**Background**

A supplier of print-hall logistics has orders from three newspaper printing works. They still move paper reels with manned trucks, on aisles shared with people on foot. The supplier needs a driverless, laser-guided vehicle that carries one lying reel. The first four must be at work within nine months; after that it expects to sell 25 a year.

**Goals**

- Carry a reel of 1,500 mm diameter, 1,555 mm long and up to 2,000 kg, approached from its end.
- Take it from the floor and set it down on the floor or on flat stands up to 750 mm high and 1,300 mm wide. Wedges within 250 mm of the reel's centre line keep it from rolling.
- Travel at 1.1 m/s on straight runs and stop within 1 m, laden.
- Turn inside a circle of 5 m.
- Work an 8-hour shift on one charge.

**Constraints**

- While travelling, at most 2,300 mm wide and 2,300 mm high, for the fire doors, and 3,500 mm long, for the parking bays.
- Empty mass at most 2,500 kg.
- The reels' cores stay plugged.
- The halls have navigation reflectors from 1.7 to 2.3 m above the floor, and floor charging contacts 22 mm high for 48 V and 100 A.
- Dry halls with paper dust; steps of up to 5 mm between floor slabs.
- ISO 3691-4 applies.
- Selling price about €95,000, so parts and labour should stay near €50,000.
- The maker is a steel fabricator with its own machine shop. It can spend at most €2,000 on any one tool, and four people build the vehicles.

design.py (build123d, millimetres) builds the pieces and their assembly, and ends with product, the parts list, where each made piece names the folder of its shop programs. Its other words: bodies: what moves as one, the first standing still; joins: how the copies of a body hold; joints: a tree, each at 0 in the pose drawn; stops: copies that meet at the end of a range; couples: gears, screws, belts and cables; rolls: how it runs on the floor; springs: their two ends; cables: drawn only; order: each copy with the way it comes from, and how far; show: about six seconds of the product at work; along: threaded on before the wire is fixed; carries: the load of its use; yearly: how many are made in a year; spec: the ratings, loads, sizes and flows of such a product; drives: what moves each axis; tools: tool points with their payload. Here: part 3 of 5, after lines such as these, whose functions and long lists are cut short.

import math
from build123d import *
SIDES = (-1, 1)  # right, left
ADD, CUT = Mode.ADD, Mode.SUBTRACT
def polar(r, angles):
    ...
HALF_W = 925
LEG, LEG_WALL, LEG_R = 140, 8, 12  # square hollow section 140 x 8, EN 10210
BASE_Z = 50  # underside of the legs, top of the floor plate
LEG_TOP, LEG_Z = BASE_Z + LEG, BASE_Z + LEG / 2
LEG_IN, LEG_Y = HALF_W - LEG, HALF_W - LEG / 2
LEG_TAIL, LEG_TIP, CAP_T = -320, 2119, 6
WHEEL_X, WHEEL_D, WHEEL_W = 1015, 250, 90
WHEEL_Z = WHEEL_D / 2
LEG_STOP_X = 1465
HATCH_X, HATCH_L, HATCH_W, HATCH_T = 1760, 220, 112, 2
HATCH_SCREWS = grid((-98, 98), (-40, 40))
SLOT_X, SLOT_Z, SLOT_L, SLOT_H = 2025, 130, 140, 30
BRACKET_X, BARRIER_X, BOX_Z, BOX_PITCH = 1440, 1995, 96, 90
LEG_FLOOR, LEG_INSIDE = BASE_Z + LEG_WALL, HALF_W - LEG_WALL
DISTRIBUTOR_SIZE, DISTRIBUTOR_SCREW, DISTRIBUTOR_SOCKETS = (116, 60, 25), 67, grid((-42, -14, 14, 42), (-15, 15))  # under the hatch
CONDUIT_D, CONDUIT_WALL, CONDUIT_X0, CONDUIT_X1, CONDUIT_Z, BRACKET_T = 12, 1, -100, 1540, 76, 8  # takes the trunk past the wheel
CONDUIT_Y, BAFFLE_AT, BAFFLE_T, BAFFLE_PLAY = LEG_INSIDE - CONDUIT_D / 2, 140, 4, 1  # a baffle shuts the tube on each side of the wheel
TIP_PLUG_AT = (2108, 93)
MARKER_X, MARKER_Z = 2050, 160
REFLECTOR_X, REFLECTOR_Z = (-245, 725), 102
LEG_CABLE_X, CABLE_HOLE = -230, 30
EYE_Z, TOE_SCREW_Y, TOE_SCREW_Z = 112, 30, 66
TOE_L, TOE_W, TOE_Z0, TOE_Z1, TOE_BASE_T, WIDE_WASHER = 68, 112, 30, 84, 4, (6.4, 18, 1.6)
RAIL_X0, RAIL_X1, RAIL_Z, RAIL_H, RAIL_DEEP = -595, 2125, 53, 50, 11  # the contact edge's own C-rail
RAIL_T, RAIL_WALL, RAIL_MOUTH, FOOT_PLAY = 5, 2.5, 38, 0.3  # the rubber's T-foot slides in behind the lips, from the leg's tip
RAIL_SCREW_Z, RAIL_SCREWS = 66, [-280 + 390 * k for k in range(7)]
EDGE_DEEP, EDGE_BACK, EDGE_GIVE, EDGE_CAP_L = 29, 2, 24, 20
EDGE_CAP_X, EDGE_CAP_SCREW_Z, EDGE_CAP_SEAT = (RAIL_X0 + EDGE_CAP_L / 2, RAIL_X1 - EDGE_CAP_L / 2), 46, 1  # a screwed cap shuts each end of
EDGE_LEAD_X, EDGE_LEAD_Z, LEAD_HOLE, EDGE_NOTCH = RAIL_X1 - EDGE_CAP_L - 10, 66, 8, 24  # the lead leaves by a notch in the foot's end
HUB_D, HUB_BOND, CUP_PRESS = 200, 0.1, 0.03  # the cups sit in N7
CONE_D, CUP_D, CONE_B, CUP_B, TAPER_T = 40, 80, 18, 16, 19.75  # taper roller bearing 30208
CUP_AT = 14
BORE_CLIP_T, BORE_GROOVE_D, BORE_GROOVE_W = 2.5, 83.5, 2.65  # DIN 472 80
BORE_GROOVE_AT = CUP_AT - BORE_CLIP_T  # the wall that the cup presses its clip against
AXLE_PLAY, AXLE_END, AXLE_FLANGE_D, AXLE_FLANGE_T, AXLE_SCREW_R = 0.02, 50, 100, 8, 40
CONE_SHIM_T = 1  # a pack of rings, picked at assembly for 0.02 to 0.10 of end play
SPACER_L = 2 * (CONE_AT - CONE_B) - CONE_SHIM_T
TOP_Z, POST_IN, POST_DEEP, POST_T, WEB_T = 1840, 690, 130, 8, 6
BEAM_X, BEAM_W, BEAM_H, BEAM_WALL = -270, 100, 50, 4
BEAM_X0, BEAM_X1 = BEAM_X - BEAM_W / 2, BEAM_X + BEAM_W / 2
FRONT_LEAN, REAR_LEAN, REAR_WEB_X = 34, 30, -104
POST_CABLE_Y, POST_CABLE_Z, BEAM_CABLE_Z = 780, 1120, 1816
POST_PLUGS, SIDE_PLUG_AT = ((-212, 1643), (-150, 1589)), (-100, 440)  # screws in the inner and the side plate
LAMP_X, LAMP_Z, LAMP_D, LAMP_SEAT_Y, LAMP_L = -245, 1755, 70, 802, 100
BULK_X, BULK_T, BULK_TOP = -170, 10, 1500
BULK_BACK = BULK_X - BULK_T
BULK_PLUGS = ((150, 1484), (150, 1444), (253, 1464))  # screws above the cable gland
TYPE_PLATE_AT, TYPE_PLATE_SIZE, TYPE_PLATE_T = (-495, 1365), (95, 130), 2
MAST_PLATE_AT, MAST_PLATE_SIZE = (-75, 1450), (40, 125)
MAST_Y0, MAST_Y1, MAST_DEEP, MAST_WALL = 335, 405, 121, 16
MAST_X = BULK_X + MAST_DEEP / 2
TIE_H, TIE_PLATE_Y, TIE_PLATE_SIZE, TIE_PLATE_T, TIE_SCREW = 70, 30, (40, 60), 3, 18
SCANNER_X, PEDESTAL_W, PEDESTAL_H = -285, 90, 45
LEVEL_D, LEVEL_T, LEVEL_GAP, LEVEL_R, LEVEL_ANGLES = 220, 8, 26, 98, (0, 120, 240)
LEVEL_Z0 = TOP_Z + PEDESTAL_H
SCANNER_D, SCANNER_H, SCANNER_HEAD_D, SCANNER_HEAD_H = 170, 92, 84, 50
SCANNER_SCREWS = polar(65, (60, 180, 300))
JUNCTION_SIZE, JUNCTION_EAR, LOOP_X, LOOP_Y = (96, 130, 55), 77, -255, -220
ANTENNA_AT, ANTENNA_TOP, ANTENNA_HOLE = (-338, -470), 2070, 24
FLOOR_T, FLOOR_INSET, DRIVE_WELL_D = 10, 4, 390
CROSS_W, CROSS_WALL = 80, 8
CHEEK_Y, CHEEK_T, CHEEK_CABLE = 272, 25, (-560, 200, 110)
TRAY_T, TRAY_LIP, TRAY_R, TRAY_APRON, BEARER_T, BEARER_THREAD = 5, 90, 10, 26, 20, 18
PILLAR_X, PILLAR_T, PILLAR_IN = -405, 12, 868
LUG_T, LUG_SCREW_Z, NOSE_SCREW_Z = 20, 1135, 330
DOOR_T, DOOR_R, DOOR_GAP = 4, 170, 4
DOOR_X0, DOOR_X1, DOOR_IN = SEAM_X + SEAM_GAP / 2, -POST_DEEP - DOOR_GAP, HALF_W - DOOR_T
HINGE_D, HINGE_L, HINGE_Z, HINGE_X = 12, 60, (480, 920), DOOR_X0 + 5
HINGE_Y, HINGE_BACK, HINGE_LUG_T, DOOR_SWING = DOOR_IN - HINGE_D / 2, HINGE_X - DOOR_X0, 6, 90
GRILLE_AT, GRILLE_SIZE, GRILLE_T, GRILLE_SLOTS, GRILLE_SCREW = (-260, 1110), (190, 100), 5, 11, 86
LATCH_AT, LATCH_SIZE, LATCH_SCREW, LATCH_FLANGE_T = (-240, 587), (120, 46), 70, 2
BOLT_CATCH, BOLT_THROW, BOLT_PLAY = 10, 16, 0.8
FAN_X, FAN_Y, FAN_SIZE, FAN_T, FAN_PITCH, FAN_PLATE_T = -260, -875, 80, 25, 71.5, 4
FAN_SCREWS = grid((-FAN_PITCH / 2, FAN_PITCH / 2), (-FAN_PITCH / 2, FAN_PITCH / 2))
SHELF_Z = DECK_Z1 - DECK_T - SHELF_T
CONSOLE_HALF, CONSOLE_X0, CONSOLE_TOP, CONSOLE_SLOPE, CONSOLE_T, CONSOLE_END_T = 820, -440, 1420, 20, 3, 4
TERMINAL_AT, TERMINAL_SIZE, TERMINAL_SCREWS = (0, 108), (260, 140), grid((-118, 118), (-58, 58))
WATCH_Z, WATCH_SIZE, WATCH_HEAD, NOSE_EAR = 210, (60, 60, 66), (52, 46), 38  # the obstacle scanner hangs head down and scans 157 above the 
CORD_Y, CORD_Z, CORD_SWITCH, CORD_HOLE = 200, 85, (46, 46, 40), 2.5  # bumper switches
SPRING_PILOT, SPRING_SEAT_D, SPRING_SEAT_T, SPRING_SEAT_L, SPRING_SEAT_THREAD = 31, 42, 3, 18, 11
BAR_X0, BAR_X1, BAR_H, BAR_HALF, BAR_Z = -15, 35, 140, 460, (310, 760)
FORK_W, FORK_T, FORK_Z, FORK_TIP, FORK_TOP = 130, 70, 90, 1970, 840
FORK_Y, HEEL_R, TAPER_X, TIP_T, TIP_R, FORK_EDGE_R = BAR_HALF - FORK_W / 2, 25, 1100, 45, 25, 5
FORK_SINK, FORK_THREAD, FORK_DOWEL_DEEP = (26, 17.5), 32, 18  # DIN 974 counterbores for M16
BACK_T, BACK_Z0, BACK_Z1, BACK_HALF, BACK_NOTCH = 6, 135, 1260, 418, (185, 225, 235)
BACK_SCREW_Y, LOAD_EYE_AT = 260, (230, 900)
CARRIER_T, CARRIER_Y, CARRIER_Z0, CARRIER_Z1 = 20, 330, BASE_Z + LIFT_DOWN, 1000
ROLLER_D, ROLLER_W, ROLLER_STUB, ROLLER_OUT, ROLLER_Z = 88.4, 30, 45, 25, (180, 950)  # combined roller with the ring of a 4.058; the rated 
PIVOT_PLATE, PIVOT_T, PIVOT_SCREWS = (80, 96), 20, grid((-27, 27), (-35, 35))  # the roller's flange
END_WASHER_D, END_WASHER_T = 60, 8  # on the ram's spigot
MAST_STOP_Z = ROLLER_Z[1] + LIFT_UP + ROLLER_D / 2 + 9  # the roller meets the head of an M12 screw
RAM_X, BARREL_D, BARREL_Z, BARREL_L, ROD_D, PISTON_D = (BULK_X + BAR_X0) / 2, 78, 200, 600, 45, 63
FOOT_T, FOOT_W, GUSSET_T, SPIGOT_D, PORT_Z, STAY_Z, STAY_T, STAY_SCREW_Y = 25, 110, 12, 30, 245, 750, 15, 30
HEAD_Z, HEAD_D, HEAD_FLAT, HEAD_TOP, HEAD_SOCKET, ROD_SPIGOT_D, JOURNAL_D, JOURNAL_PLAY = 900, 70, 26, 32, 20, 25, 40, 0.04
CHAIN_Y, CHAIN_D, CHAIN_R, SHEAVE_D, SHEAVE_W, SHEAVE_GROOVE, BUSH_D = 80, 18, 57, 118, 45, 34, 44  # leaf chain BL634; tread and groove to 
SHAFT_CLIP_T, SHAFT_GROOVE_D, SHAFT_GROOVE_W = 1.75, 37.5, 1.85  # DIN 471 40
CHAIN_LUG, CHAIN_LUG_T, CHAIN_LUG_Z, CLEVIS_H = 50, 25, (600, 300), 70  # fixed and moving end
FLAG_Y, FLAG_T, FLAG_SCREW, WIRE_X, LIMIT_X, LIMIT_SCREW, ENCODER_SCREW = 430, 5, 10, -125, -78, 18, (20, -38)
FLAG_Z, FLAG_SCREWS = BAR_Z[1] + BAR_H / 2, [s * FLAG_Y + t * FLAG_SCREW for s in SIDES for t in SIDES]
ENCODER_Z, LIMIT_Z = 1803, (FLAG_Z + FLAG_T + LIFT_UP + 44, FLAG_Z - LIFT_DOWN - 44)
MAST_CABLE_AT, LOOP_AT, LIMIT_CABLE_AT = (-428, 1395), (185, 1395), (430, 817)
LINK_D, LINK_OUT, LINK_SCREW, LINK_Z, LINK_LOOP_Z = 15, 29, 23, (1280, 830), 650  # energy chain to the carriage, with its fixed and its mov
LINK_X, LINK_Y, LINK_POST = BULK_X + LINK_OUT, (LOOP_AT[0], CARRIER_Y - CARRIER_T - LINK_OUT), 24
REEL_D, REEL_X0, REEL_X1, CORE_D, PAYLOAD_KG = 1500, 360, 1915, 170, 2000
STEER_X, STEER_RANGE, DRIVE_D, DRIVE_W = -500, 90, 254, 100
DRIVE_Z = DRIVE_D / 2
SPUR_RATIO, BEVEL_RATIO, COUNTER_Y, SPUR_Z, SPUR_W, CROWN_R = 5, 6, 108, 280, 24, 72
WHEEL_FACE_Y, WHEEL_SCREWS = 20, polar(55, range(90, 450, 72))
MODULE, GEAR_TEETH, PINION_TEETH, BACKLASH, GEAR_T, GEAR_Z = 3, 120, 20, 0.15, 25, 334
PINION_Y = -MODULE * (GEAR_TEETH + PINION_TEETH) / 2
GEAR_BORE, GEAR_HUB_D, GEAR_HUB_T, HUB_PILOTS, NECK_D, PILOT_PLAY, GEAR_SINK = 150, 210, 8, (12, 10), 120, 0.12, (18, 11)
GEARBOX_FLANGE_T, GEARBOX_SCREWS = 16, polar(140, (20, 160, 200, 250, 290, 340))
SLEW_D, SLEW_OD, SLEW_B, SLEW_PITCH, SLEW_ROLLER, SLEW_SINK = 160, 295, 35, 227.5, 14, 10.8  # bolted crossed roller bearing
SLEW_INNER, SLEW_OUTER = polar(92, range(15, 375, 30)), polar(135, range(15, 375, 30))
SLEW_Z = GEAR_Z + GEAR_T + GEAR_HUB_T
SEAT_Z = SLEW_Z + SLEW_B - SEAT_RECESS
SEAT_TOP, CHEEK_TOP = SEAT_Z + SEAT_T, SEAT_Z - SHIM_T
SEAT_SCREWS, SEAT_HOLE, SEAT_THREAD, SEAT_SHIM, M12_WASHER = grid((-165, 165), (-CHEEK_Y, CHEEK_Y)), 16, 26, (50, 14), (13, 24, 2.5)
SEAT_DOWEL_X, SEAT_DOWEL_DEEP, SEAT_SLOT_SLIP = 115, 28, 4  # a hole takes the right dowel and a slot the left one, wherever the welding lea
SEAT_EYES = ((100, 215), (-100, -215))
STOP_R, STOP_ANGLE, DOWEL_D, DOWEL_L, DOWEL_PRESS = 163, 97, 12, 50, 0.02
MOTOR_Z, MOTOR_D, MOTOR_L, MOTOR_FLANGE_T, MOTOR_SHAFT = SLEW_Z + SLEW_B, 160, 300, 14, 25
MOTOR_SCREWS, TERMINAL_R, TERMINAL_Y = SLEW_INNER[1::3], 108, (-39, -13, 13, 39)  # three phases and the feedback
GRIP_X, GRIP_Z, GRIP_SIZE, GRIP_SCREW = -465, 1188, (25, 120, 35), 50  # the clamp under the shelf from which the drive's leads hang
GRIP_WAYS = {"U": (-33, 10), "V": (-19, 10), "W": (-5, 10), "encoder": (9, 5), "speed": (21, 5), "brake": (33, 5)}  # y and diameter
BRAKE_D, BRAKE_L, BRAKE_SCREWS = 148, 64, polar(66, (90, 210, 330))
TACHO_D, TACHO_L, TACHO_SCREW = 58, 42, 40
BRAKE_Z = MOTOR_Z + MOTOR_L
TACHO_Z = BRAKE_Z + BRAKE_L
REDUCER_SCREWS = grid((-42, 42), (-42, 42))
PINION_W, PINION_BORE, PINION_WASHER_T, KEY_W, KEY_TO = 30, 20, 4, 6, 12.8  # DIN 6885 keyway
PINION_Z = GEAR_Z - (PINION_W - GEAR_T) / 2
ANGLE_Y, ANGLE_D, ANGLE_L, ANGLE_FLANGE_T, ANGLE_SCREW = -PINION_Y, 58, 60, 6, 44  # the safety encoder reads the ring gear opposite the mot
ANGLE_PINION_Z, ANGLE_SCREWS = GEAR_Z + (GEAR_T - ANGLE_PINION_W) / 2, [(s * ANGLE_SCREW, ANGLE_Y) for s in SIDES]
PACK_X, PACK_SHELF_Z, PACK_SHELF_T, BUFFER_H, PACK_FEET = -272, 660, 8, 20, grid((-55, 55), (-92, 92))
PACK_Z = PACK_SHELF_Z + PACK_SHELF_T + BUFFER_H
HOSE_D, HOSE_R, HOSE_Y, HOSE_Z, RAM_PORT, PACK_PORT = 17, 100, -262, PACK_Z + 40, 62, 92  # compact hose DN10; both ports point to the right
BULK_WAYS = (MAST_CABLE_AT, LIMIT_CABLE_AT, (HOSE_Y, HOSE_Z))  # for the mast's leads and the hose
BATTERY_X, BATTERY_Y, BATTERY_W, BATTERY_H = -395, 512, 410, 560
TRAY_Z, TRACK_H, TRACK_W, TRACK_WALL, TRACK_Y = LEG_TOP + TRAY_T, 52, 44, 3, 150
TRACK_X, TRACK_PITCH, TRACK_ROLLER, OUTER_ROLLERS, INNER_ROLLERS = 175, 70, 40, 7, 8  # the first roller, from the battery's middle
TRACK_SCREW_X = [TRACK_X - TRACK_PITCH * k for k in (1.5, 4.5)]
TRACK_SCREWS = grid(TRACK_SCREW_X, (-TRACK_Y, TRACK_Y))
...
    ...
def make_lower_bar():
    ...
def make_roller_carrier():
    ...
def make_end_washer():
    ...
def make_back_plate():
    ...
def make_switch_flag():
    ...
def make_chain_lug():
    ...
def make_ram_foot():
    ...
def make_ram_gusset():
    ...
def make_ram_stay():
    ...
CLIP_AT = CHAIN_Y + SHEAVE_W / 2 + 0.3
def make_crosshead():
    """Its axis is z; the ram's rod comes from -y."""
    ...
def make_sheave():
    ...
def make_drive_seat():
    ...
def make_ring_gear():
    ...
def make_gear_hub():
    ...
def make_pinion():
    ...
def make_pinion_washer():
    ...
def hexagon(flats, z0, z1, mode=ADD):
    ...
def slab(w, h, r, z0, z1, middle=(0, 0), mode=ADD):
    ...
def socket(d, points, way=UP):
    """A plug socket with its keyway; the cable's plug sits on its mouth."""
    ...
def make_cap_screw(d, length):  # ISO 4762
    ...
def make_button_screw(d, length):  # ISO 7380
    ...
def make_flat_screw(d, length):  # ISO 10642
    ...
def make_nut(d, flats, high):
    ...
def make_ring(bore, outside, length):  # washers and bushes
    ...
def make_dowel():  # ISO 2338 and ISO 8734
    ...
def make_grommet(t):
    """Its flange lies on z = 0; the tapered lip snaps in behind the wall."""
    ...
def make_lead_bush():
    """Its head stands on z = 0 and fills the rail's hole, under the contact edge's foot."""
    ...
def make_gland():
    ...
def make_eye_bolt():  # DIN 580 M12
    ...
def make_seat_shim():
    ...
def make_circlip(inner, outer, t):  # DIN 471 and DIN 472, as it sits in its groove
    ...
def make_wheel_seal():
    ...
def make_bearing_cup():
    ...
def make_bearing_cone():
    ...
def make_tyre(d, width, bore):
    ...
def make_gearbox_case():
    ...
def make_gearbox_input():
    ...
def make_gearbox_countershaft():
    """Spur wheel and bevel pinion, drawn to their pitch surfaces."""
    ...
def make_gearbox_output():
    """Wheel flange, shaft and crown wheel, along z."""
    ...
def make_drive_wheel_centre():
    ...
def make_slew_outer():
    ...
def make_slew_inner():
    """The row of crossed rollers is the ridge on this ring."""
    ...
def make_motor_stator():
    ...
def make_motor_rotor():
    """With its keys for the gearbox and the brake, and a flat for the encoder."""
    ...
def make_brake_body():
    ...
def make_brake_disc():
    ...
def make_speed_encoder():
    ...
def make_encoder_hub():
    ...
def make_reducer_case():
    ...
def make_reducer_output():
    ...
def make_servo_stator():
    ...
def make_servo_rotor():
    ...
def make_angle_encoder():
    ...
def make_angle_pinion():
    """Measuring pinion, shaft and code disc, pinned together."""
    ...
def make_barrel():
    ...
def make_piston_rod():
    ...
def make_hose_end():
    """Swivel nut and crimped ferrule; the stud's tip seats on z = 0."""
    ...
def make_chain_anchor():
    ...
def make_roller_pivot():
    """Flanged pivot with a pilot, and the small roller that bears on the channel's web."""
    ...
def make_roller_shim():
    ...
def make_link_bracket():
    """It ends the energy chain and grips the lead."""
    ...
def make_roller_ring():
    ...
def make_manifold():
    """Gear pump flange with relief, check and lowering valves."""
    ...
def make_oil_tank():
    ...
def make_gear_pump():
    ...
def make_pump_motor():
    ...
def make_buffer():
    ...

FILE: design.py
# Electrics
def make_battery():  # twelve 2 V gel cells in a steel box with a sealed lid
    wall, half, lid = BULK_BACK - BATTERY_X, BATTERY_W / 2, BATTERY_H - 12
    with BuildPart() as battery:
        slab(BATTERY_W, BATTERY_W, 6, 0, lid - 2)
        slab(BATTERY_W - 4, BATTERY_W - 4, 4, lid - 2, lid)
        slab(BATTERY_W, BATTERY_W, 6, lid, BATTERY_H)
        for y, d in POLES.values():
            socket(d, [(POLE_X, y, BATTERY_H)])
        for rim, deep, mode in ((VENT_SEAL_W, VENT_COLLAR, ADD), (0, VENT_COLLAR + 8, CUT)):  # air inlet and gas outlet, each in a collar
            with BuildSketch(Plane.YZ.offset(half + VENT_COLLAR)):
                with Locations(*[(0, z - BATTERY_Z) for z in VENT_Z]):
                    RectangleRounded(VENT_L + 2 * rim, VENT_H + 2 * rim, rim + 8)
            extrude(amount=-deep, mode=mode)
        with BuildSketch(Plane.XY.offset(BATTERY_H / 2)):  # pulling handle
            rect(-half - 36, -half + 12, -70, 70, 12)
            rect(-half - 26, -half, -58, 58, 4, CUT)
        extrude(amount=12)
        for s in SIDES:
            peg(30, 10, [(0, s * half, lid - 30)], (0, -s, 0), CUT)  # for the lifting hooks
            block(wall - BATTERY_LUG_T, wall, s * BATTERY_LUG_Y - 20, s * BATTERY_LUG_Y + 20, lid + 2, BATTERY_LUG_Z - BATTERY_Z + 12)
        peg(CLEAR[8], wall, [(0, s * BATTERY_LUG_Y, BATTERY_LUG_Z - BATTERY_Z) for s in SIDES], FORE, CUT)
    return battery.part


def make_vent_seal():
    with BuildPart() as seal:
        with BuildSketch():
            tube(VENT_L + 2 * VENT_SEAL_W, VENT_H + 2 * VENT_SEAL_W, VENT_SEAL_W, VENT_SEAL_W + 8)
        extrude(amount=VENT_SEAL_T)
    return seal.part


def make_roller_track(rollers):
    half, r = TRACK_W / 2, TRACK_ROLLER / 2
    axles = [(TRACK_X - TRACK_PITCH * k, 0, TRACK_H - r) for k in range(rollers)]
    ends = (axles[-1][0] - r - 1, TRACK_X + r + 1)
    with BuildPart() as track:
        block(*ends, -half, half, 0, TRACK_H - 10)
        block(*ends, TRACK_WALL - half, half - TRACK_WALL, TRACK_WALL, TRACK_H, CUT)
        for way in (LEFT, RIGHT):
            peg(TRACK_ROLLER, half - TRACK_WALL - 2, axles, way)
            peg(10, half, axles, way)
        rod(CLEAR[6], 0, TRACK_WALL, [(x, 0) for x in TRACK_SCREW_X], CUT)
    return track.part


def make_unit(name):
    _, _, w, h, deep, _ = UNITS[name]
    with BuildPart() as unit:
        slab(w + 2 * EAR, h, 3, 0, EAR_T)
        slab(w, h, 5, EAR_T, deep)
        chamfer(unit.edges().group_by(Axis.Z)[-1], 2)
        rod(CLEAR[5], 0, EAR_T, ear_spots(name), CUT)
        socket(16, [(u, v, deep) for u, v in socket_spots(name).values()])
    return unit.part


def make_battery_plug():
    _, _, w, h, deep, _ = UNITS[PLUG]
    with BuildPart() as plug_pair:
        add(make_unit(PLUG))
        with BuildSketch(Plane.XY.offset(deep - 16)):  # its handle faces the door
            rect(0, w / 2 + 50, 8 - h / 2, h / 2 - 8, 14)
            rect(w / 2, w / 2 + 38, 18 - h / 2, h / 2 - 18, 6, CUT)
        extrude(amount=12)
    return plug_pair.part


def make_cable_clamp():
    """Two halves that its screws draw together; it hangs from z = 0."""
    long, wide, high = GRIP_SIZE
    ways = GRIP_Z - SHELF_Z
    with BuildPart() as clamp:
        slab(long, wide, 3, -high, 0)
        block(-long, long, 8 - GRIP_SCREW, GRIP_SCREW - 8, ways - 0.5, ways + 0.5, CUT)
        for y, d in GRIP_WAYS.values():
            peg(d, long, [(-long / 2, y, ways)], FORE, CUT)
        rod(CLEAR[6], -high, 0, [(0, s * GRIP_SCREW) for s in SIDES], CUT)
    return clamp.part


SHOE_TOP, SHOE_LUG = 15, 3


def make_collector():
    """Its flange lies under z = 0; the box above it guides the shoes and holds their springs."""
    long, wide, high = COLLECTOR_BOX
    with BuildPart() as collector:
        slab(2 * COLLECTOR_SCREW + 30, wide + 24, 8, -COLLECTOR_T, 0)
        slab(long, wide, 6, 0, high)
        for s in SIDES:
            slab(SHOE_SIZE[0] + 0.4, SHOE_SIZE[1] + 0.4, 0.2, -COLLECTOR_T, SHOE_TOP, (0, s * SHOE_Y), CUT)
            slab(SHOE_SIZE[0] + 2 * SHOE_LUG + 1, SHOE_SIZE[1] + 0.4, 0.2, SHOE_TOP - SHOE_LUG, SHOE_TOP + SHOE_TRAVEL, (0, s * SHOE_Y), CUT)
        socket(20, [(0, s * SHOE_Y, high) for s in SIDES])
        countersunk(8, COLLECTOR_T, [(s * COLLECTOR_SCREW, 0, -COLLECTOR_T) for s in SIDES], UP)
    return collector.part


def make_collector_shoe():
    """It hangs by two lugs on ledges in the collector."""
    half, sole = SHOE_SIZE[0] / 2, -COLLECTOR_T - SHOE_PROUD
    ramp = [(half + SHOE_LUG, SHOE_TOP), (half + SHOE_LUG, SHOE_TOP - SHOE_LUG), (half, SHOE_TOP - SHOE_LUG), (half, sole + SHOE_TRAVEL), (half - 22, sole)]
    with BuildPart() as shoe:
        with BuildSketch(Plane.XZ):
            outline(*ramp, *[(-x, z) for x, z in ramp[::-1]])
        extrude(amount=SHOE_SIZE[1] / 2, both=True)
    return shoe.part


def make_fan():
    with BuildPart() as fan:
        slab(FAN_SIZE, FAN_SIZE, 4, 0, FAN_T)
        rod(FAN_SIZE - 4, 0, FAN_T, mode=CUT)
        rod(34, 0, FAN_T - 2)
        block(-FAN_SIZE / 2, FAN_SIZE / 2, -2, 2, 0, 3)
        with BuildSketch(Plane.XY.offset(FAN_T)):  # finger guard
            for r in (31, 23, 15, 7):
                Circle(r)
                Circle(r - 1.6, mode=CUT)
            Rectangle(FAN_SIZE, 2)
            Rectangle(2, FAN_SIZE)
        extrude(amount=-1.6)
        with Locations(*[Rot(0, 0, 360 * k / 7) * Pos(26, 0, 14) * Rot(40, 0, 0) for k in range(7)]):
            Box(21, 20, 1.2)
        rod(CLEAR[4], 0, FAN_T, FAN_SCREWS, CUT)
    return fan.part


STOP_TAIL, KNOB_TAIL, EYE_TAIL, LEG_BOX_DEEP = 45, 45, 45, 30


def make_stop_body(head, ground=None):
    """Compact stop button with its yellow ground; both contacts come out at its tail."""
    with BuildPart() as body:
        slab(*ground, 6, 0, 4) if ground else rod(1.5 * head, 0, 4)
        rod(0.8 * head, 4, 20)
        rod(22, -14, 0)
        rod(19, -STOP_TAIL, -14)
        rod(18.2, 8, 20, mode=CUT)
    return body.part


def make_stop_head(head):
    with BuildPart() as button:
        revolved((0, 14), (9, 14), (9, 26), (head / 2, 26, 2), (head / 2, 46, 14), (0, 46))
    return button.part


def make_panel_switch(key):
    with BuildPart() as switch:
        rod(30, 0, 12)
        rod(22, -14, 0)
        rod(19, -KNOB_TAIL, -14)
        if key:
            rod(18, 12, 28)
            block(-1.5, 1.5, -4, 4, 28, 44)
            slab(8, 26, 3, 44, 70)  # the key's bow
        else:
            revolved((0, 12), (9, 12), (9, 38), (18, 38), (18, 56, 8), (0, 56))
    return switch.part


def make_terminal():
    w, h = TERMINAL_SIZE
    with BuildPart() as terminal:
        slab(w, h, 6, 0, 6)
        slab(w - 46, h - 30, 4, -35, 0)
        slab(120, 80, 3, 5, 6, (-42, 0), CUT)
        with Locations((65, 0, 6)), GridLocations(20, 22, 4, 4):
            Box(15, 16, 3)
        rod(CLEAR[4], 0, 6, TERMINAL_SCREWS, CUT)
        socket(16, [(0, 0, -35)], DOWN)
    return terminal.part


def make_barrel_sensor(d, head, high):
    with BuildPart() as sensor:
        rod(head, 0, high)
        chamfer(sensor.edges().sort_by(Axis.Z)[-1], 1)
        rod(d, 10 - EYE_TAIL, 0)
        rod(10, -EYE_TAIL, 0)
    return sensor.part


CENTRE_SWITCH_L = SEAT_TOP - GEAR_Z - DOWEL_L - 2


def make_centre_switch():
    with BuildPart() as sensor:
        rod(12, -CENTRE_SWITCH_L, 0)
        hexagon(17, 0, 5)
        socket(12, [(0, 0, 5)])
    return sensor.part


def make_limit_switch():
    with BuildPart() as switch:
        slab(26, 76, 3, 0, 30)
        rod(CLEAR[5], 0, 30, [(0, s * LIMIT_SCREW) for s in SIDES], CUT)
        socket(12, [(0, 0, 30)])
    return switch.part


def make_height_encoder():
    """Draw-wire encoder: wire and lead leave it downward."""
    with BuildPart() as encoder:
        slab(54, 74, 5, 0, 5, (0, -9))
        rod(56, 5, 42)
        rod(26, 38, 42, mode=CUT)
        peg(9, 45, [(0, 0, FLAG_Y - MAST_Y1)], RIGHT)
        peg(10, 30, [(-21, 0, 19)], RIGHT)
        rod(CLEAR[5], 0, 5, [(s * ENCODER_SCREW[0], ENCODER_SCREW[1]) for s in SIDES], CUT)
    return encoder.part


def make_distributor():
    long, wide, high = DISTRIBUTOR_SIZE
    with BuildPart() as box:
        slab(2 * DISTRIBUTOR_SCREW + 16, 24, 4, 0, EAR_T)
        slab(long, wide, 4, 0, high)
        socket(12, [(x, y, high) for x, y in DISTRIBUTOR_SOCKETS])
        rod(CLEAR[5], 0, EAR_T, [(s * DISTRIBUTOR_SCREW, 0) for s in SIDES], CUT)
    return box.part


def make_light_barrier():
    with BuildPart() as box:
        slab(BOX_PITCH + 20, 68, 4, 0, LEG_BOX_DEEP, (0, 14))
        rod(24, LEG_BOX_DEEP, LEG_BOX_DEEP + 6, [(0, SLOT_Z - BOX_Z)])
        block(-BOX_PITCH / 2, BOX_PITCH / 2, LEG_FLOOR - BOX_Z, 0, 6, LEG_BOX_DEEP)  # it slides to its screws on this foot
        socket(12, [(0, -6, LEG_BOX_DEEP)])
        rod(5, 0, 12, [(s * BOX_PITCH / 2, 0) for s in SIDES], CUT)
    return box.part


def make_marker_lamp():
    with BuildPart() as lamp:
        with BuildSketch():
            SlotOverall(56, 24, rotation=90)
        extrude(amount=20)
        fillet(lamp.edges().group_by(Axis.Z)[-1], 9)
        rod(12, -14, 0)
    return lamp.part


def make_reflector():
    with BuildPart() as reflector:
        with BuildSketch():
            SlotOverall(44, 22, rotation=90)
        extrude(amount=6)
        fillet(reflector.edges().group_by(Axis.Z)[-1], 3)
    return reflector.part


def edge_profile(proud=0, lift=FOOT_PLAY):
    """Its shoulders lie on the rail's lips, at y = 0; the T-foot below them stands off the rail's floor by lift."""
    half, deep = RAIL_H / 2 + proud, EDGE_DEEP + proud
    neck, foot, under_lip, sole = RAIL_MOUTH / 2 - FOOT_PLAY, RAIL_H / 2 - RAIL_WALL - FOOT_PLAY, -RAIL_WALL - FOOT_PLAY, RAIL_T - RAIL_DEEP + lift
    tee = [(foot, sole), (foot, under_lip), (neck, under_lip), (neck, 0)]
    outline(*[(-x, y) for x, y in tee[::-1]], *tee, (half, 0), (half - 4, 8, 6), (half - 16, deep, 7), (6 - half, deep, 7), (-half, 8, 6))


def make_safety_edge():
    half, reach, nose = RAIL_H / 2, (RAIL_X1 - RAIL_X0) / 2 - EDGE_CAP_L, EDGE_BACK + EDGE_GIVE
    lead = EDGE_LEAD_Z - RAIL_Z
    with BuildPart() as edge:
        with BuildSketch():
            edge_profile()
            outline((4 - half, EDGE_BACK, 2), (half - 5, EDGE_BACK, 2), (half - 18, nose, 4), (9 - half, nose, 4), mode=CUT)
        extrude(amount=reach, both=True)
        for s in SIDES:  # for the lead at one end and the resistor at the other
            block(lead - LEAD_HOLE / 2, lead + LEAD_HOLE / 2, -RAIL_DEEP, EDGE_BACK + 1, s * (reach - EDGE_NOTCH), s * reach, CUT)
    return edge.part


def make_edge_cap():
    screw = EDGE_CAP_SCREW_Z - RAIL_Z
    with BuildPart() as cap:
        with BuildSketch() as section:
            edge_profile(1, 0)
        extrude(section.sketch, EDGE_CAP_L / 2, both=True)
        peg(CLEAR[4], RAIL_DEEP, [(screw, EDGE_CAP_SEAT, 0)], RIGHT, CUT)
        peg(10, RAIL_H, [(screw, EDGE_CAP_SEAT, 0)], LEFT, CUT)
    return cap.part

TOE_SCREWS = [(0, s * TOE_SCREW_Y, TOE_SCREW_Z - TOE_Z0) for s in SIDES]


def make_toe_base():
    with BuildPart() as base:
        block(0, TOE_BASE_T, -TOE_W / 2, TOE_W / 2, 0, TOE_Z1 - TOE_Z0)
        peg(CLEAR[6], TOE_BASE_T, TOE_SCREWS, FORE, CUT)
    return base.part


def make_toe():
    """Foam over a contact strip."""
    nose = TOE_W / 2 - 6
    with BuildPart() as toe:
        with BuildSketch():
            outline((TOE_BASE_T, -TOE_W / 2), (TOE_L, -TOE_W / 2, nose), (TOE_L, TOE_W / 2, nose), (TOE_BASE_T, TOE_W / 2))
        extrude(amount=TOE_Z1 - TOE_Z0)
        fillet([e for e in toe.edges().group_by(Axis.Z)[-1] if e.center().X > TOE_BASE_T + 1], 16)
        peg(12, TOE_L, TOE_SCREWS, FORE, CUT)
    return toe.part


def make_beacon():
    with BuildPart() as lamp:
        revolved((0, -18), (8, -18), (8, 0), (LAMP_D / 2, 0), (LAMP_D / 2, 42), (LAMP_D / 2 - 4, 46), (LAMP_D / 2 - 4, 52), (LAMP_D / 2 - 1, 56), (LAMP_D / 2 - 3, LAMP_L, 12), (0, LAMP_L))
    return lamp.part


def make_scanner():
    with BuildPart() as scanner:
        revolved((0, 0), (SCANNER_D / 2, 0), (SCANNER_D / 2, SCANNER_H, 14), (SCANNER_HEAD_D / 2, SCANNER_H), (SCANNER_HEAD_D / 2 - 3, SCANNER_H + SCANNER_HEAD_H, 8), (0, SCANNER_H + SCANNER_HEAD_H))
        rod(20, SCANNER_H - 5, SCANNER_H + 38, polar(60, (220,)))  # zero mark post
        socket(16, [(0, 0, 0)], DOWN)
        rod(6, 0, 14, SCANNER_SCREWS, CUT)
    return scanner.part


def make_scanner_box():
    w, long, high = JUNCTION_SIZE
    with BuildPart() as box:
        slab(w, long, 10, -high, 0)
        slab(30, 2 * JUNCTION_EAR + 16, 5, -EAR_T, 0)
        rod(CLEAR[4], -EAR_T, 0, [(0, s * JUNCTION_EAR) for s in SIDES], CUT)
        socket(16, [(SCANNER_X - BEAM_X, 0, 0)])
        socket(16, [(25, long / 2, -34)], LEFT)
    return box.part


def make_antenna():
    high = ANTENNA_TOP - CONSOLE_TOP
    with BuildPart() as antenna:
        revolved((0, -14), (6, -14), (6, 0), (11, 0), (11, high / 2), (8, high, 5), (0, high))
    return antenna.part


def nose_housing(w, h, deep):
    slab(2 * NOSE_EAR + 16, 30, 4, 0, EAR_T)
    slab(w, h, 5, 0, deep)
    rod(CLEAR[5], 0, EAR_T, [(s * NOSE_EAR, 0) for s in SIDES], CUT)


def make_obstacle_scanner():
    _, h, deep = WATCH_SIZE
    with BuildPart() as scanner:
        nose_housing(*WATCH_SIZE)
        peg(*WATCH_HEAD, [(0, -h / 2, deep / 2 + 3)], RIGHT)
    return scanner.part


CORD_MOUTH = CORD_SWITCH[2] + 8


def make_bumper_switch():
    with BuildPart() as switch:
        nose_housing(*CORD_SWITCH)
        rod(SPRING_PILOT, CORD_SWITCH[2], CORD_MOUTH)
        chamfer(switch.edges().sort_by(Axis.Z)[-1], 1)
    return switch.part


def make_hinge_half(lower):
    """The lower half carries the pin and has its welding flat toward -y; the upper one has it toward +y."""
    half = HINGE_L / 2
    with BuildPart() as leaf:
        if lower:
            rod(2 * HINGE_BACK, -half, 0)
            block(-3, 3, -HINGE_BACK, 0, -half, 0)
            rod(6, 0, 18)
        else:
            rod(HINGE_D, 0, half)
            block(-3, 3, 0, HINGE_D / 2, 0, half)
            rod(6.1, 0, 20, mode=CUT)
    return leaf.part


BOLT_TIP, BOLT_FACE = BOLT_CATCH - POST_DEEP - LATCH_AT[0], DOOR_T - POST_T - BOLT_PLAY


def make_latch():
    """Flush slam latch, fitted from inside."""
    w, h = LATCH_SIZE
    with BuildPart() as latch:
        slab(2 * LATCH_SCREW + 14, h + 12, 4, -LATCH_FLANGE_T, 0)
        slab(w - 0.6, h - 0.6, 5, -20, DOOR_T)
        block(w / 2 - 6, BOLT_TIP - 20, 7, 22, -16, -LATCH_FLANGE_T)
        block(BOLT_TIP - 40 - BOLT_THROW, BOLT_TIP, 9.9, 19.1, BOLT_FACE - 8.1, BOLT_FACE + 0.1, CUT)
        slab(w - 12, h - 12, 3, -14, DOOR_T, mode=CUT)
        slab(64, h - 14, 3, -14, 1, (20, 0))  # paddle
        rod(CLEAR[4], -LATCH_FLANGE_T, 0, [(s * LATCH_SCREW, 0) for s in SIDES], CUT)
    return latch.part


def make_latch_bolt():
    """It lies behind the post's edge, which pushes it back by its ramp as the door shuts."""
    with BuildPart() as bolt:
        with BuildSketch(Plane.XZ.offset(-19)):
            outline((BOLT_TIP - 40, BOLT_FACE), (BOLT_TIP, BOLT_FACE), (BOLT_TIP - BOLT_CATCH - 1, BOLT_FACE - 8), (BOLT_TIP - 40, BOLT_FACE - 8))
        extrude(amount=9)
    return bolt.part


def make_reel():
    with BuildPart() as reel:
        revolved((CORE_D / 2, 0), (REEL_D / 2, 0, 8), (REEL_D / 2, REEL_X1 - REEL_X0, 8), (CORE_D / 2, REEL_X1 - REEL_X0))
    return reel.part


def make_reel_core():
    long = REEL_X1 - REEL_X0
    with BuildPart() as core_tube:
        revolved((24, 0), (CORE_D / 2, 0), (CORE_D / 2, long), (24, long), (24, long - 60), (75, long - 60), (75, 60), (24, 60))
    return core_tube.part


def placed(piece, places):
    return [place * piece for place in places]


def fasteners(piece, points, way):
    """Copies at the points, with their heads toward a direction."""
    return [at(point, way) * piece for point in points]


def sideways(piece, points, inward=False):
    """Copies at the points of the left side and at their mirror images, right side first, with their heads outward or inward."""
    return [at((x, s * y, z), (0, -s if inward else s, 0)) * piece for s in SIDES for x, y, z in points]


def on_steering(spots, z):
    return [(STEER_X + x, y, z) for x, y in spots]


def both_faces(y, t):
    """Places of a plate that lies from y to y + t on the left, and opposite on the right."""
    return [upright(-y), upright(y + t)]


AXLES = [outward(s, WHEEL_X, LEG_Y, WHEEL_Z) for s in SIDES]
ROLLERS = [outward(s, MAST_X, CARRIER_Y, z) for s in SIDES for z in ROLLER_Z]
ANCHORS = [(RAM_X + way * CHAIN_R, s * CHAIN_Y, z) for way, z in zip(SIDES, CHAIN_LUG_Z) for s in SIDES]
TOES = [Pos(LEG_TIP + CAP_T, s * LEG_Y, TOE_Z0) for s in SIDES]
EDGES = [at(((RAIL_X0 + RAIL_X1) / 2, s * (HALF_W + RAIL_DEEP), RAIL_Z), (-s, 0, 0), UP) for s in SIDES]
BAFFLES = [at((WHEEL_X + t * BAFFLE_AT - s * BAFFLE_T / 2, s * LEG_Y, LEG_Z), (s, 0, 0), (0, s, 0)) for s in SIDES for t in SIDES]
FORK_SEATS = [(BAR_X1 + FORK_T - FORK_SINK[1], y, bar + z) for bar, spots in zip(BAR_Z, BAR_SCREWS) for y, z in spots]
LINK_BRACKETS = [across(BULK_X, LINK_Y[0], LINK_Z[0]), outward(-1, LINK_X, CARRIER_T - CARRIER_Y, LINK_Z[1])]
KEEPERS = [(BATTERY_X + KEEPER_X, s * BATTERY_Y + t * KEEPER_Y, TRAY_Z) for s in SIDES for t in SIDES]
COLLECTOR = Pos(*COLLECTOR_AT, BASE_Z - FLOOR_T)
HINGES = [Pos(HINGE_X, s * HINGE_Y, z) * Rot(0, 0, 90 - 90 * s) for s in SIDES for z in HINGE_Z]
LATCHES = [at((LATCH_AT[0], s * DOOR_IN, LATCH_AT[1]), (0, s, 0), FORE) for s in SIDES]
DRIVE_AXLE = at((STEER_X, 0, DRIVE_Z), LEFT, FORE)
SERVO = Pos(STEER_X, PINION_Y, SEAT_TOP)
MESH = Rot(0, 0, 180 / PINION_TEETH)
LEVEL_SPOTS = [(SCANNER_X + x, y) for x, y in polar(LEVEL_R, LEVEL_ANGLES)]
BOARD_X = PLATE_X - BOARD_STANDOFF


def in_wheels(z, flip=0):
    """Both ends of both hubs, at z from their middle."""
    return [axle * Rot(0, 90 - 90 * t, 0) * Pos(0, 0, z) * Rot(flip, 0, 0) for axle in AXLES for t in SIDES]


def on_plate(name):
    return rearward(unit_x(name), *UNITS[name][:2])


def on_cords(x):
    return [(x, s * CORD_Y, CORD_Z) for s in SIDES]


def on_face(spot):
    return at(on_console(*spot), FACE_OUT, RIGHT)


if __name__ == "__main__":
    assembly = Compound(children=[
        Pos(0, 0, BASE_Z - FLOOR_T) * make_floor_plate(),  # Floor plate-1
        Pos(BULK_BACK - CROSS_W / 2, 0, LEG_Z) * make_cross_beam(),  # Cross beam-1
        Pos(0, -LEG_Y, LEG_Z) * make_leg(-1),  # Right leg-1
        Pos(0, LEG_Y, LEG_Z) * make_leg(1),  # Left leg-1
        *fasteners(make_conduit(), [(0, s * CONDUIT_Y, CONDUIT_Z) for s in SIDES], FORE),  # Conduit
        *placed(make_conduit_bracket(), [outward(-s, BRACKET_X, -LEG_INSIDE, BOX_Z) for s in SIDES]),  # Conduit bracket
        *placed(make_baffle(), BAFFLES),  # Baffle
        *sideways(make_button_screw(5, 16), [(BRACKET_X + t * BOX_PITCH / 2, HALF_W, BOX_Z) for t in SIDES]),  # Conduit screw
        *placed(make_tip_cap(), [across(LEG_TIP, s * LEG_Y, LEG_Z) for s in SIDES]),  # Tip cap
        *placed(make_wheel_guard(), AXLES),  # Wheel guard
        across(BULK_BACK) * make_bulkhead(),  # Bulkhead-1
        *placed(make_post_inner(), both_faces(POST_IN, POST_T)),  # Post inner plate
        Pos(0, -HALF_W, 0) * make_post_side(-1),  # Right post side-1
        Pos(0, HALF_W, 0) * make_post_side(1),  # Left post side-1
        Pos(0, -HALF_W, 0) * make_post_front(-1),  # Right post front-1
        Pos(0, HALF_W, 0) * make_post_front(1),  # Left post front-1
        Pos(REAR_WEB_X, -HALF_W, 0) * make_post_rear(-1),  # Right post rear-1
        Pos(REAR_WEB_X, HALF_W, 0) * make_post_rear(1),  # Left post rear-1
        *placed(make_lamp_boss(), [outward(s, LAMP_X, LAMP_SEAT_Y, LAMP_Z) for s in SIDES]),  # Lamp boss
        Pos(BEAM_X, 0, TOP_Z - BEAM_H / 2) * make_top_beam(),  # Top beam-1
        Pos((BULK_X + BEAM_X1) / 2, 0, TOP_Z - TIE_H / 2) * make_mast_tie(),  # Mast tie-1
        Pos(MAST_X, -MAST_Y1, 0) * make_mast_channel(-1),  # Right mast channel-1
        Pos(MAST_X, MAST_Y1, 0) * Rot(0, 0, 180) * make_mast_channel(1),  # Left mast channel-1
        Pos(BEAM_X, 0, TOP_Z) * make_pedestal(),  # Pedestal-1
        Pos(SCANNER_X, 0, LEVEL_Z0) * make_scanner_table(),  # Scanner table-1
        make_skirt(),  # Skirt-1
        *placed(make_drive_cheek(), both_faces(CHEEK_Y - CHEEK_T / 2, CHEEK_T)),  # Drive cheek
        *placed(make_tray_bearer(), [across(BATTERY_X + KEEPER_X - BEARER_T / 2, s * BATTERY_Y, LEG_Z) for s in SIDES]),  # Tray bearer
        *placed(make_battery_tray(), [Pos(BATTERY_X, s * BATTERY_Y, LEG_TOP) for s in SIDES]),  # Battery tray
        *placed(make_pillar(), [rearward(PILLAR_X + PILLAR_T, 0, 0), across(PILLAR_X)]),  # Pillar
        Pos(0, 0, SHELF_Z) * make_shelf(),  # Shelf-1
        *placed(make_cover_lug(), both_faces(CHEEK_Y - LUG_T / 2, LUG_T)),  # Cover lug
        at((FAN_X, FAN_Y, GRILLE_AT[1]), RIGHT, FORE) * make_fan_plate(),  # Fan plate-1
        Pos(PACK_X, 0, PACK_SHELF_Z) * make_pack_shelf(),  # Pack shelf-1
        *placed(make_ram_gusset(), both_faces(FOOT_W / 2 - 8 - GUSSET_T, GUSSET_T)),  # Ram gusset
        Pos(RAM_X, 0, BARREL_Z - FOOT_T) * make_ram_foot(),  # Ram foot-1
        *placed(make_chain_lug(), [Pos(p) * Rot(0, 0, 180 * (p[0] > RAM_X)) for p in ANCHORS]),  # Chain lug
        across(BULK_X, *TYPE_PLATE_AT) * make_type_plate(),  # Type plate-1
        outward(-1, MAST_PLATE_AT[0], MAST_Y1, MAST_PLATE_AT[1]) * make_mast_plate(),  # Mast plate-1
        across(BULK_X, TIE_PLATE_Y, TOP_Z - TIE_H / 2) * make_tie_plate(),  # Tie plate-1
        *fasteners(make_button_screw(5, 12), [(BULK_X + TIE_PLATE_T, TIE_PLATE_Y, TOP_Z - TIE_H / 2 + s * TIE_SCREW) for s in SIDES], FORE),  # Tie plate screw
        *sideways(make_button_screw(6, 8), [(x, POST_IN, z) for x, z in POST_PLUGS], True),  # Inner plug screw
        *sideways(make_button_screw(6, 8), [(x, HALF_W, z) for x, z in (SIDE_PLUG_AT, TIP_PLUG_AT)]),  # Outer plug screw
        *fasteners(make_button_screw(6, 8), [(BULK_X, y, z) for y, z in BULK_PLUGS], FORE),  # Bulkhead plug screw
        *placed(make_wheel_hub(), AXLES),  # Wheel hub
        *placed(make_tyre(WHEEL_D, WHEEL_W, HUB_D), AXLES),  # Load tyre
        *placed(make_circlip(CUP_D - 11, BORE_GROOVE_D, BORE_CLIP_T), in_wheels(BORE_GROOVE_AT)),  # Bore circlip
        *placed(make_bearing_cup(), in_wheels(CUP_AT)),  # Bearing cup
        *placed(make_bearing_cone(), in_wheels(CUP_AT)),  # Bearing cone
        *placed(make_cone_spacer(), [axle * Pos(0, 0, -CONE_SHIM_T / 2) for axle in AXLES]),  # Cone spacer
        *placed(make_ring(CONE_D + 0.1, 50, CONE_SHIM_T), [axle * Pos(0, 0, (SPACER_L - CONE_SHIM_T) / 2) for axle in AXLES]),  # Cone shim
        *placed(make_wheel_seal(), in_wheels(WHEEL_W / 2 - 1, 180)),  # Wheel seal
        *placed(make_axle(), AXLES),  # Axle
        *placed(make_axle_cap(), AXLES),  # Axle cap
        *sideways(make_flat_screw(12, 40), [(WHEEL_X, HALF_W, WHEEL_Z)]),  # Axle cap screw
        *sideways(make_cap_screw(8, 16), [(WHEEL_X + t * AXLE_SCREW_R, LEG_IN - AXLE_FLANGE_T, WHEEL_Z) for t in SIDES], True),  # Axle screw
        *placed(make_distributor(), [Pos(HATCH_X, s * LEG_Y, LEG_FLOOR) for s in SIDES]),  # Leg distributor
        *fasteners(make_cap_screw(5, 12), [(HATCH_X + t * DISTRIBUTOR_SCREW, s * LEG_Y, LEG_FLOOR + EAR_T) for s in SIDES for t in SIDES], UP),  # Distributor screw
        *placed(make_light_barrier(), [outward(-s, BARRIER_X, -LEG_INSIDE, BOX_Z) for s in SIDES]),  # Light barrier
        *sideways(make_button_screw(5, 16), [(BARRIER_X + t * BOX_PITCH / 2, HALF_W, BOX_Z) for t in SIDES]),  # Leg unit screw
        *placed(make_hatch(), [Pos(HATCH_X, s * LEG_Y, LEG_TOP) for s in SIDES]),  # Hatch
        *fasteners(make_button_screw(5, 10), [(HATCH_X + x, s * LEG_Y + y, LEG_TOP + HATCH_T) for s in SIDES for x, y in HATCH_SCREWS], UP),  # Hatch screw
        *placed(make_stop_body(40), [Pos(LEG_STOP_X, s * LEG_Y, LEG_TOP) for s in SIDES]),  # Leg stop body
        *placed(make_stop_head(40), [Pos(LEG_STOP_X, s * LEG_Y, LEG_TOP) for s in SIDES]),  # Leg stop head
        *placed(make_barrel_sensor(30, 38, 3), [across(LEG_TIP + CAP_T, s * LEG_Y, EYE_Z) for s in SIDES]),  # Tip eye
        *placed(make_toe_base(), TOES),  # Toe base
        *placed(make_toe(), TOES),  # Toe
        *fasteners(make_button_screw(6, 10), [(toe * Pos(TOE_BASE_T, y, z)).position for toe in TOES for _, y, z in TOE_SCREWS], FORE),  # Toe screw
        *placed(make_marker_lamp(), [outward(s, MARKER_X, HALF_W, MARKER_Z) for s in SIDES]),  # Marker lamp
        *placed(make_reflector(), [outward(s, x, HALF_W, REFLECTOR_Z) for s in SIDES for x in REFLECTOR_X]),  # Reflector
        Pos(0, -HALF_W, 0) * make_edge_rail(-1),  # Right edge rail-1
        Pos(0, HALF_W, 0) * make_edge_rail(1),  # Left edge rail-1
        *sideways(make_flat_screw(5, 12), [(x, HALF_W + RAIL_T, RAIL_SCREW_Z) for x in RAIL_SCREWS]),  # Rail screw
        *placed(make_safety_edge(), EDGES),  # Safety edge
        *placed(make_edge_cap(), [at((x, s * (HALF_W + RAIL_DEEP), RAIL_Z), (-s, 0, 0), UP) for s in SIDES for x in EDGE_CAP_X]),  # Edge cap
        *sideways(make_cap_screw(4, 12), [(x, HALF_W + RAIL_DEEP + EDGE_CAP_SEAT, EDGE_CAP_SCREW_Z) for x in EDGE_CAP_X]),  # Edge cap screw
        *sideways(make_lead_bush(), [(EDGE_LEAD_X, HALF_W, EDGE_LEAD_Z)]),  # Edge lead grommet
        *placed(make_grommet(LEG_WALL), [Pos(LEG_CABLE_X, s * LEG_Y, LEG_TOP) for s in SIDES]),  # Leg grommet
        *placed(make_grommet(WEB_T), [rearward(REAR_WEB_X - WEB_T, s * POST_CABLE_Y, POST_CABLE_Z) for s in SIDES]),  # Post grommet
        *placed(make_grommet(BULK_T), [across(BULK_X, *way) for way in BULK_WAYS]),  # Bulkhead grommet
        at((LOOP_X, LOOP_Y, TOP_Z - BEAM_H), DOWN) * make_grommet(BEAM_WALL),  # Beam grommet-1
        Pos(SCANNER_X, 0, LEVEL_Z0 + LEVEL_T) * make_grommet(LEVEL_T),  # Table grommet-1
        Pos(STEER_X, 0, SEAT_Z) * make_drive_seat(),  # Drive seat-1
        *fasteners(make_dowel(), on_steering([(SEAT_DOWEL_X, s * CHEEK_Y) for s in SIDES], SEAT_TOP - DOWEL_L), UP),  # Seat dowel
        *fasteners(make_seat_shim(), on_steering(SEAT_SCREWS, CHEEK_TOP), UP),  # Seat shim
        *fasteners(make_ring(*M12_WASHER), on_steering(SEAT_SCREWS, SEAT_TOP), UP),  # Seat washer
        *fasteners(make_cap_screw(12, 50), on_steering(SEAT_SCREWS, SEAT_TOP + M12_WASHER[2]), UP),  # Seat screw
        *fasteners(make_eye_bolt(), on_steering(SEAT_EYES, SEAT_TOP), UP),  # Eye bolt
        *fasteners(make_dowel(), on_steering(STEER_STOPS, SLEW_Z + 2), UP),  # Steering stop
        Pos(STEER_X - STOP_R, 0, SEAT_TOP) * make_centre_switch(),  # Centre switch-1
        Pos(STEER_X, 0, SLEW_Z) * make_slew_outer(),  # Slewing outer ring-1
        Pos(STEER_X, 0, SLEW_Z) * make_slew_inner(),  # Slewing inner ring-1
        *fasteners(make_cap_screw(10, 40), on_steering(SLEW_OUTER, SLEW_Z + SLEW_SINK), DOWN),  # Slewing screw
        Pos(STEER_X, 0, GEAR_Z + GEAR_T) * make_gear_hub(),  # Gear hub-1
        Pos(STEER_X, 0, GEAR_Z) * make_ring_gear(),  # Ring gear-1
        Pos(STEER_X - STOP_R, 0, GEAR_Z) * make_dowel(),  # Steering finger-1
        *fasteners(make_cap_screw(10, 40), on_steering(SLEW_INNER, GEAR_Z + GEAR_SINK[1]), DOWN),  # Gear screw
        Pos(STEER_X, 0, 0) * make_gearbox_case(),  # Gearbox case-1
        Pos(STEER_X, 0, 0) * make_gearbox_input(),  # Gearbox input-1
        Pos(STEER_X, COUNTER_Y, 0) * make_gearbox_countershaft(),  # Gearbox countershaft-1
        DRIVE_AXLE * make_gearbox_output(),  # Gearbox output-1
        *fasteners(make_cap_screw(12, 35), on_steering(GEARBOX_SCREWS, GEAR_Z - GEARBOX_FLANGE_T), DOWN),  # Gearbox screw
        DRIVE_AXLE * make_drive_wheel_centre(),  # Drive wheel centre-1
        DRIVE_AXLE * make_tyre(DRIVE_D, DRIVE_W, 204),  # Drive tyre-1
        *fasteners(make_cap_screw(12, 25), [(DRIVE_AXLE * Pos(x, y, WHEEL_FACE_Y - 12)).position for x, y in WHEEL_SCREWS], RIGHT),  # Wheel screw
        Pos(STEER_X, 0, MOTOR_Z) * make_motor_stator(),  # Traction stator-1
        Pos(STEER_X, 0, MOTOR_Z) * make_motor_rotor(),  # Traction rotor-1
        *fasteners(make_cap_screw(10, 30), on_steering(MOTOR_SCREWS, MOTOR_Z + MOTOR_FLANGE_T), UP),  # Motor screw
        Pos(STEER_X, 0, BRAKE_Z) * make_brake_body(),  # Brake body-1
        Pos(STEER_X, 0, BRAKE_Z) * make_brake_disc(),  # Brake disc-1
        *fasteners(make_cap_screw(6, 75), on_steering(BRAKE_SCREWS, TACHO_Z), UP),  # Brake screw
        Pos(STEER_X, 0, TACHO_Z) * make_speed_encoder(),  # Speed encoder-1
        Pos(STEER_X, 0, TACHO_Z) * make_encoder_hub(),  # Encoder hub-1
        *fasteners(make_cap_screw(4, 10), on_steering([(s * TACHO_SCREW, 0) for s in SIDES], TACHO_Z + 2), UP),  # Encoder screw
        Pos(GRIP_X, 0, SHELF_Z) * make_cable_clamp(),  # Cable clamp-1
        *fasteners(make_cap_screw(6, 40), [(GRIP_X, s * GRIP_SCREW, SHELF_Z - GRIP_SIZE[2]) for s in SIDES], DOWN),  # Cable clamp screw
        SERVO * make_reducer_case(),  # Reducer case-1
        SERVO * MESH * make_reducer_output(),  # Reducer output-1
        SERVO * make_servo_stator(),  # Steering stator-1
        SERVO * make_servo_rotor(),  # Steering rotor-1
        *fasteners(make_cap_screw(8, 25), [(STEER_X + x, PINION_Y + y, SEAT_TOP + 10) for x, y in REDUCER_SCREWS], UP),  # Reducer screw
        Pos(STEER_X, PINION_Y, PINION_Z) * MESH * make_pinion(),  # Pinion-1
        at((STEER_X, PINION_Y, PINION_Z), DOWN) * make_pinion_washer(),  # Pinion washer-1
        at((STEER_X, PINION_Y, PINION_Z - PINION_WASHER_T), DOWN) * make_button_screw(6, 20),  # Pinion screw-1
        Pos(STEER_X, ANGLE_Y, SEAT_TOP) * make_angle_encoder(),  # Angle encoder-1
        Pos(STEER_X, ANGLE_Y, SEAT_TOP) * MESH * make_angle_pinion(),  # Angle pinion-1
        *fasteners(make_cap_screw(6, 16), on_steering(ANGLE_SCREWS, SEAT_TOP + ANGLE_FLANGE_T), UP),  # Angle encoder screw
        *placed(make_roller_carrier(), both_faces(CARRIER_Y - CARRIER_T, CARRIER_T)),  # Roller carrier
        across(BAR_X0, 0, BAR_Z[0]) * make_lower_bar(),  # Lower bar-1
        across(BAR_X0, 0, BAR_Z[1]) * make_upper_bar(),  # Upper bar-1
        *placed(make_roller_pivot(), ROLLERS),  # Roller pivot
        *placed(make_roller_ring(), ROLLERS),  # Roller ring
        *placed(make_roller_shim(), ROLLERS),  # Roller shim
        *placed(make_cap_screw(12, 40), [place * Pos(x, y, -CARRIER_T) * Rot(180, 0, 0) for place in ROLLERS for x, y in PIVOT_SCREWS]),  # Pivot screw
        *sideways(make_ring(*M12_WASHER), [(MAST_X, MAST_Y1 - MAST_WALL, MAST_STOP_Z)], True),  # Mast stop washer
        *sideways(make_cap_screw(12, 16), [(MAST_X, MAST_Y1 - MAST_WALL - M12_WASHER[2], MAST_STOP_Z)], True),  # Mast stop
        Pos(BAR_X1, -FORK_Y, FORK_Z) * make_fork(-1),  # Right fork-1
        Pos(BAR_X1, FORK_Y, FORK_Z) * make_fork(1),  # Left fork-1
        *fasteners(make_dowel(), [(BAR_X1 + FORK_DOWEL_DEEP - DOWEL_L, s * FORK_Y, BAR_Z[1]) for s in SIDES], FORE),  # Fork dowel
        *fasteners(make_cap_screw(16, 80), FORK_SEATS, FORE),  # Fork screw
        across(BAR_X1) * make_back_plate(),  # Back plate-1
        *fasteners(make_button_screw(8, 20), [(BAR_X1 + BACK_T, s * BACK_SCREW_Y, z) for s in SIDES for z in BAR_Z], FORE),  # Back plate screw
        across(BAR_X1 + BACK_T, *LOAD_EYE_AT) * make_barrel_sensor(18, 24, 3),  # Load eye-1
        *placed(make_switch_flag(), [Pos(0, s * FLAG_Y, FLAG_Z) for s in SIDES]),  # Switch flag
        *fasteners(make_button_screw(6, 16), [((BAR_X0 + BAR_X1) / 2, y, FLAG_Z + FLAG_T) for y in FLAG_SCREWS], UP),  # Flag screw
        Pos(RAM_X, 0, BARREL_Z) * make_barrel(),  # Ram barrel-1
        Pos(RAM_X, 0, BARREL_Z) * make_piston_rod(),  # Ram rod-1

        at((RAM_X, 0, BARREL_Z - FOOT_T), DOWN) * make_end_washer(),  # End washer-1
        at((RAM_X, 0, BARREL_Z - FOOT_T - END_WASHER_T), DOWN) * make_cap_screw(12, 30),  # End screw-1
        Pos(RAM_X, 0, STAY_Z) * make_ram_stay(),  # Ram stay-1
        *fasteners(make_cap_screw(8, 25), [(BULK_BACK, s * STAY_SCREW_Y, STAY_Z + STAY_T / 2) for s in SIDES], AFT),  # Stay screw
        at((RAM_X, 0, HEAD_Z), RIGHT, FORE) * make_crosshead(),  # Crosshead-1
        Pos(RAM_X, 0, HEAD_Z + HEAD_TOP) * make_cap_screw(10, 60),  # Crosshead screw-1
        *sideways(make_sheave(), [(RAM_X, CHAIN_Y, HEAD_Z)]),  # Sheave
        *sideways(make_ring(JOURNAL_D, BUSH_D + 0.04, SHEAVE_W), [(RAM_X, CHAIN_Y - SHEAVE_W / 2, HEAD_Z)]),  # Sheave bush
        *sideways(make_circlip(SHAFT_GROOVE_D, JOURNAL_D + 8, SHAFT_CLIP_T), [(RAM_X, CLIP_AT + 0.05, HEAD_Z)]),  # Shaft circlip
        *placed(make_chain_anchor(), [Pos(p) for p in ANCHORS]),  # Chain anchor
        *fasteners(make_nut(16, 24, 14.8), ANCHORS, DOWN),  # Anchor nut
        *fasteners(make_nut(16, 24, 8), [(x, y, z + CHAIN_LUG_T) for x, y, z in ANCHORS], UP),  # Anchor lock nut
        outward(-1, WIRE_X, MAST_Y1, ENCODER_Z) * make_height_encoder(),  # Height encoder-1
        *fasteners(make_button_screw(5, 16), [(WIRE_X + s * ENCODER_SCREW[0], -MAST_Y1 - 5, ENCODER_Z + ENCODER_SCREW[1]) for s in SIDES], RIGHT),  # Height encoder screw
        *placed(make_limit_switch(), [outward(s, LIMIT_X, MAST_Y1, z) for s, z in zip(SIDES, LIMIT_Z)]),  # Limit switch
        *placed(make_cap_screw(5, 40), [outward(s, LIMIT_X, MAST_Y1 + 30, z + t * LIMIT_SCREW) for s, z in zip(SIDES, LIMIT_Z) for t in SIDES]),  # Limit switch screw
        across(BULK_X, *LOOP_AT) * make_gland(),  # Cable gland-1
        *placed(make_link_bracket(), LINK_BRACKETS),  # Link bracket
        *placed(make_cap_screw(5, 12), [place * Pos(0, s * LINK_SCREW, EAR_T) for place in LINK_BRACKETS for s in SIDES]),  # Link screw
        *fasteners(make_buffer(), [(PACK_X + x, y, PACK_Z - BUFFER_H) for x, y in PACK_FEET], UP),  # Pack buffer
        Pos(PACK_X, 0, PACK_Z) * make_manifold(),  # Valve manifold-1
        Pos(PACK_X, 0, PACK_Z) * make_oil_tank(),  # Oil tank-1
        Pos(PACK_X, 0, PACK_Z) * make_gear_pump(),  # Gear pump-1
        Pos(PACK_X, 0, PACK_Z) * make_pump_motor(),  # Pump motor-1
        *fasteners(make_cap_screw(8, 18), [(PACK_X + x, y, PACK_Z + 10) for x, y in PACK_FEET], UP),  # Pack screw
        *fasteners(make_hose_end(), [(PACK_X, -PACK_PORT, HOSE_Z), (RAM_X, -RAM_PORT, PORT_Z)], RIGHT),  # Hose end
        *placed(make_roller_track(OUTER_ROLLERS), [Pos(BATTERY_X, s * (BATTERY_Y + TRACK_Y), TRAY_Z) for s in SIDES]),  # Roller track
        *placed(make_roller_track(INNER_ROLLERS), [Pos(BATTERY_X, s * (BATTERY_Y - TRACK_Y), TRAY_Z) for s in SIDES]),  # Long roller track
        *fasteners(make_button_screw(6, 10), [(BATTERY_X + x, s * BATTERY_Y + y, TRAY_Z + TRACK_WALL) for s in SIDES for x, y in TRACK_SCREWS], UP),  # Track screw
        *placed(make_vent_seal(), [rearward(BULK_BACK, s * BATTERY_Y, z) for s in SIDES for z in VENT_Z]),  # Vent seal
        *placed(make_battery(), [Pos(BATTERY_X, s * BATTERY_Y, BATTERY_Z) for s in SIDES]),  # Battery
        *fasteners(make_cap_screw(8, 25), [(BULK_BACK - BATTERY_LUG_T, y, z) for y, z in BATTERY_SCREW_AT], AFT),  # Battery screw
        *fasteners(make_ring(10.5, KEEPER_D, KEEPER_H), KEEPERS, UP),  # Keeper post
        *fasteners(make_cap_screw(10, 90), [(x, y, z + KEEPER_H) for x, y, z in KEEPERS], UP),  # Battery keeper
        COLLECTOR * make_collector(),  # Charging collector-1
        *placed(make_collector_shoe(), [COLLECTOR * Pos(0, s * SHOE_Y, 0) for s in SIDES]),  # Collector shoe
        *fasteners(make_flat_screw(8, 20), [(COLLECTOR * Pos(s * COLLECTOR_SCREW, 0, -COLLECTOR_T)).position for s in SIDES], DOWN),  # Collector screw
        across(PLATE_X, -PLATE_Y, PLATE_Z) * make_power_plate(),  # Power plate-1
        across(PLATE_X, PLATE_Y, PLATE_Z) * make_control_plate(),  # Control plate-1
        *fasteners(make_cap_screw(6, 16), [(PLATE_X, y, z) for y, z in PLATE_SCREW_AT], AFT),  # Plate screw
        on_plate("Traction controller-1") * make_unit("Traction controller-1"),  # Traction controller-1
        on_plate("Steering controller-1") * make_unit("Steering controller-1"),  # Steering controller-1
        *placed(make_unit("Contactor-1"), [on_plate("Contactor-1"), on_plate("Contactor-2")]),  # Contactor
        on_plate("Main fuse-1") * make_unit("Main fuse-1"),  # Main fuse-1
        on_plate("Battery plug-1") * make_battery_plug(),  # Battery plug-1
        *fasteners(make_cap_screw(5, 12), [(unit_x(PLUG) - EAR_T, y, z) for y, z in unit_screws([PLUG])], AFT),  # Battery plug screw
        on_plate("Vehicle computer-1") * make_unit("Vehicle computer-1"),  # Vehicle computer-1
        on_plate("Safety controller-1") * make_unit("Safety controller-1"),  # Safety controller-1
        on_plate("Converter-1") * make_unit("Converter-1"),  # Converter-1
        on_plate("Horn-1") * make_unit("Horn-1"),  # Horn-1
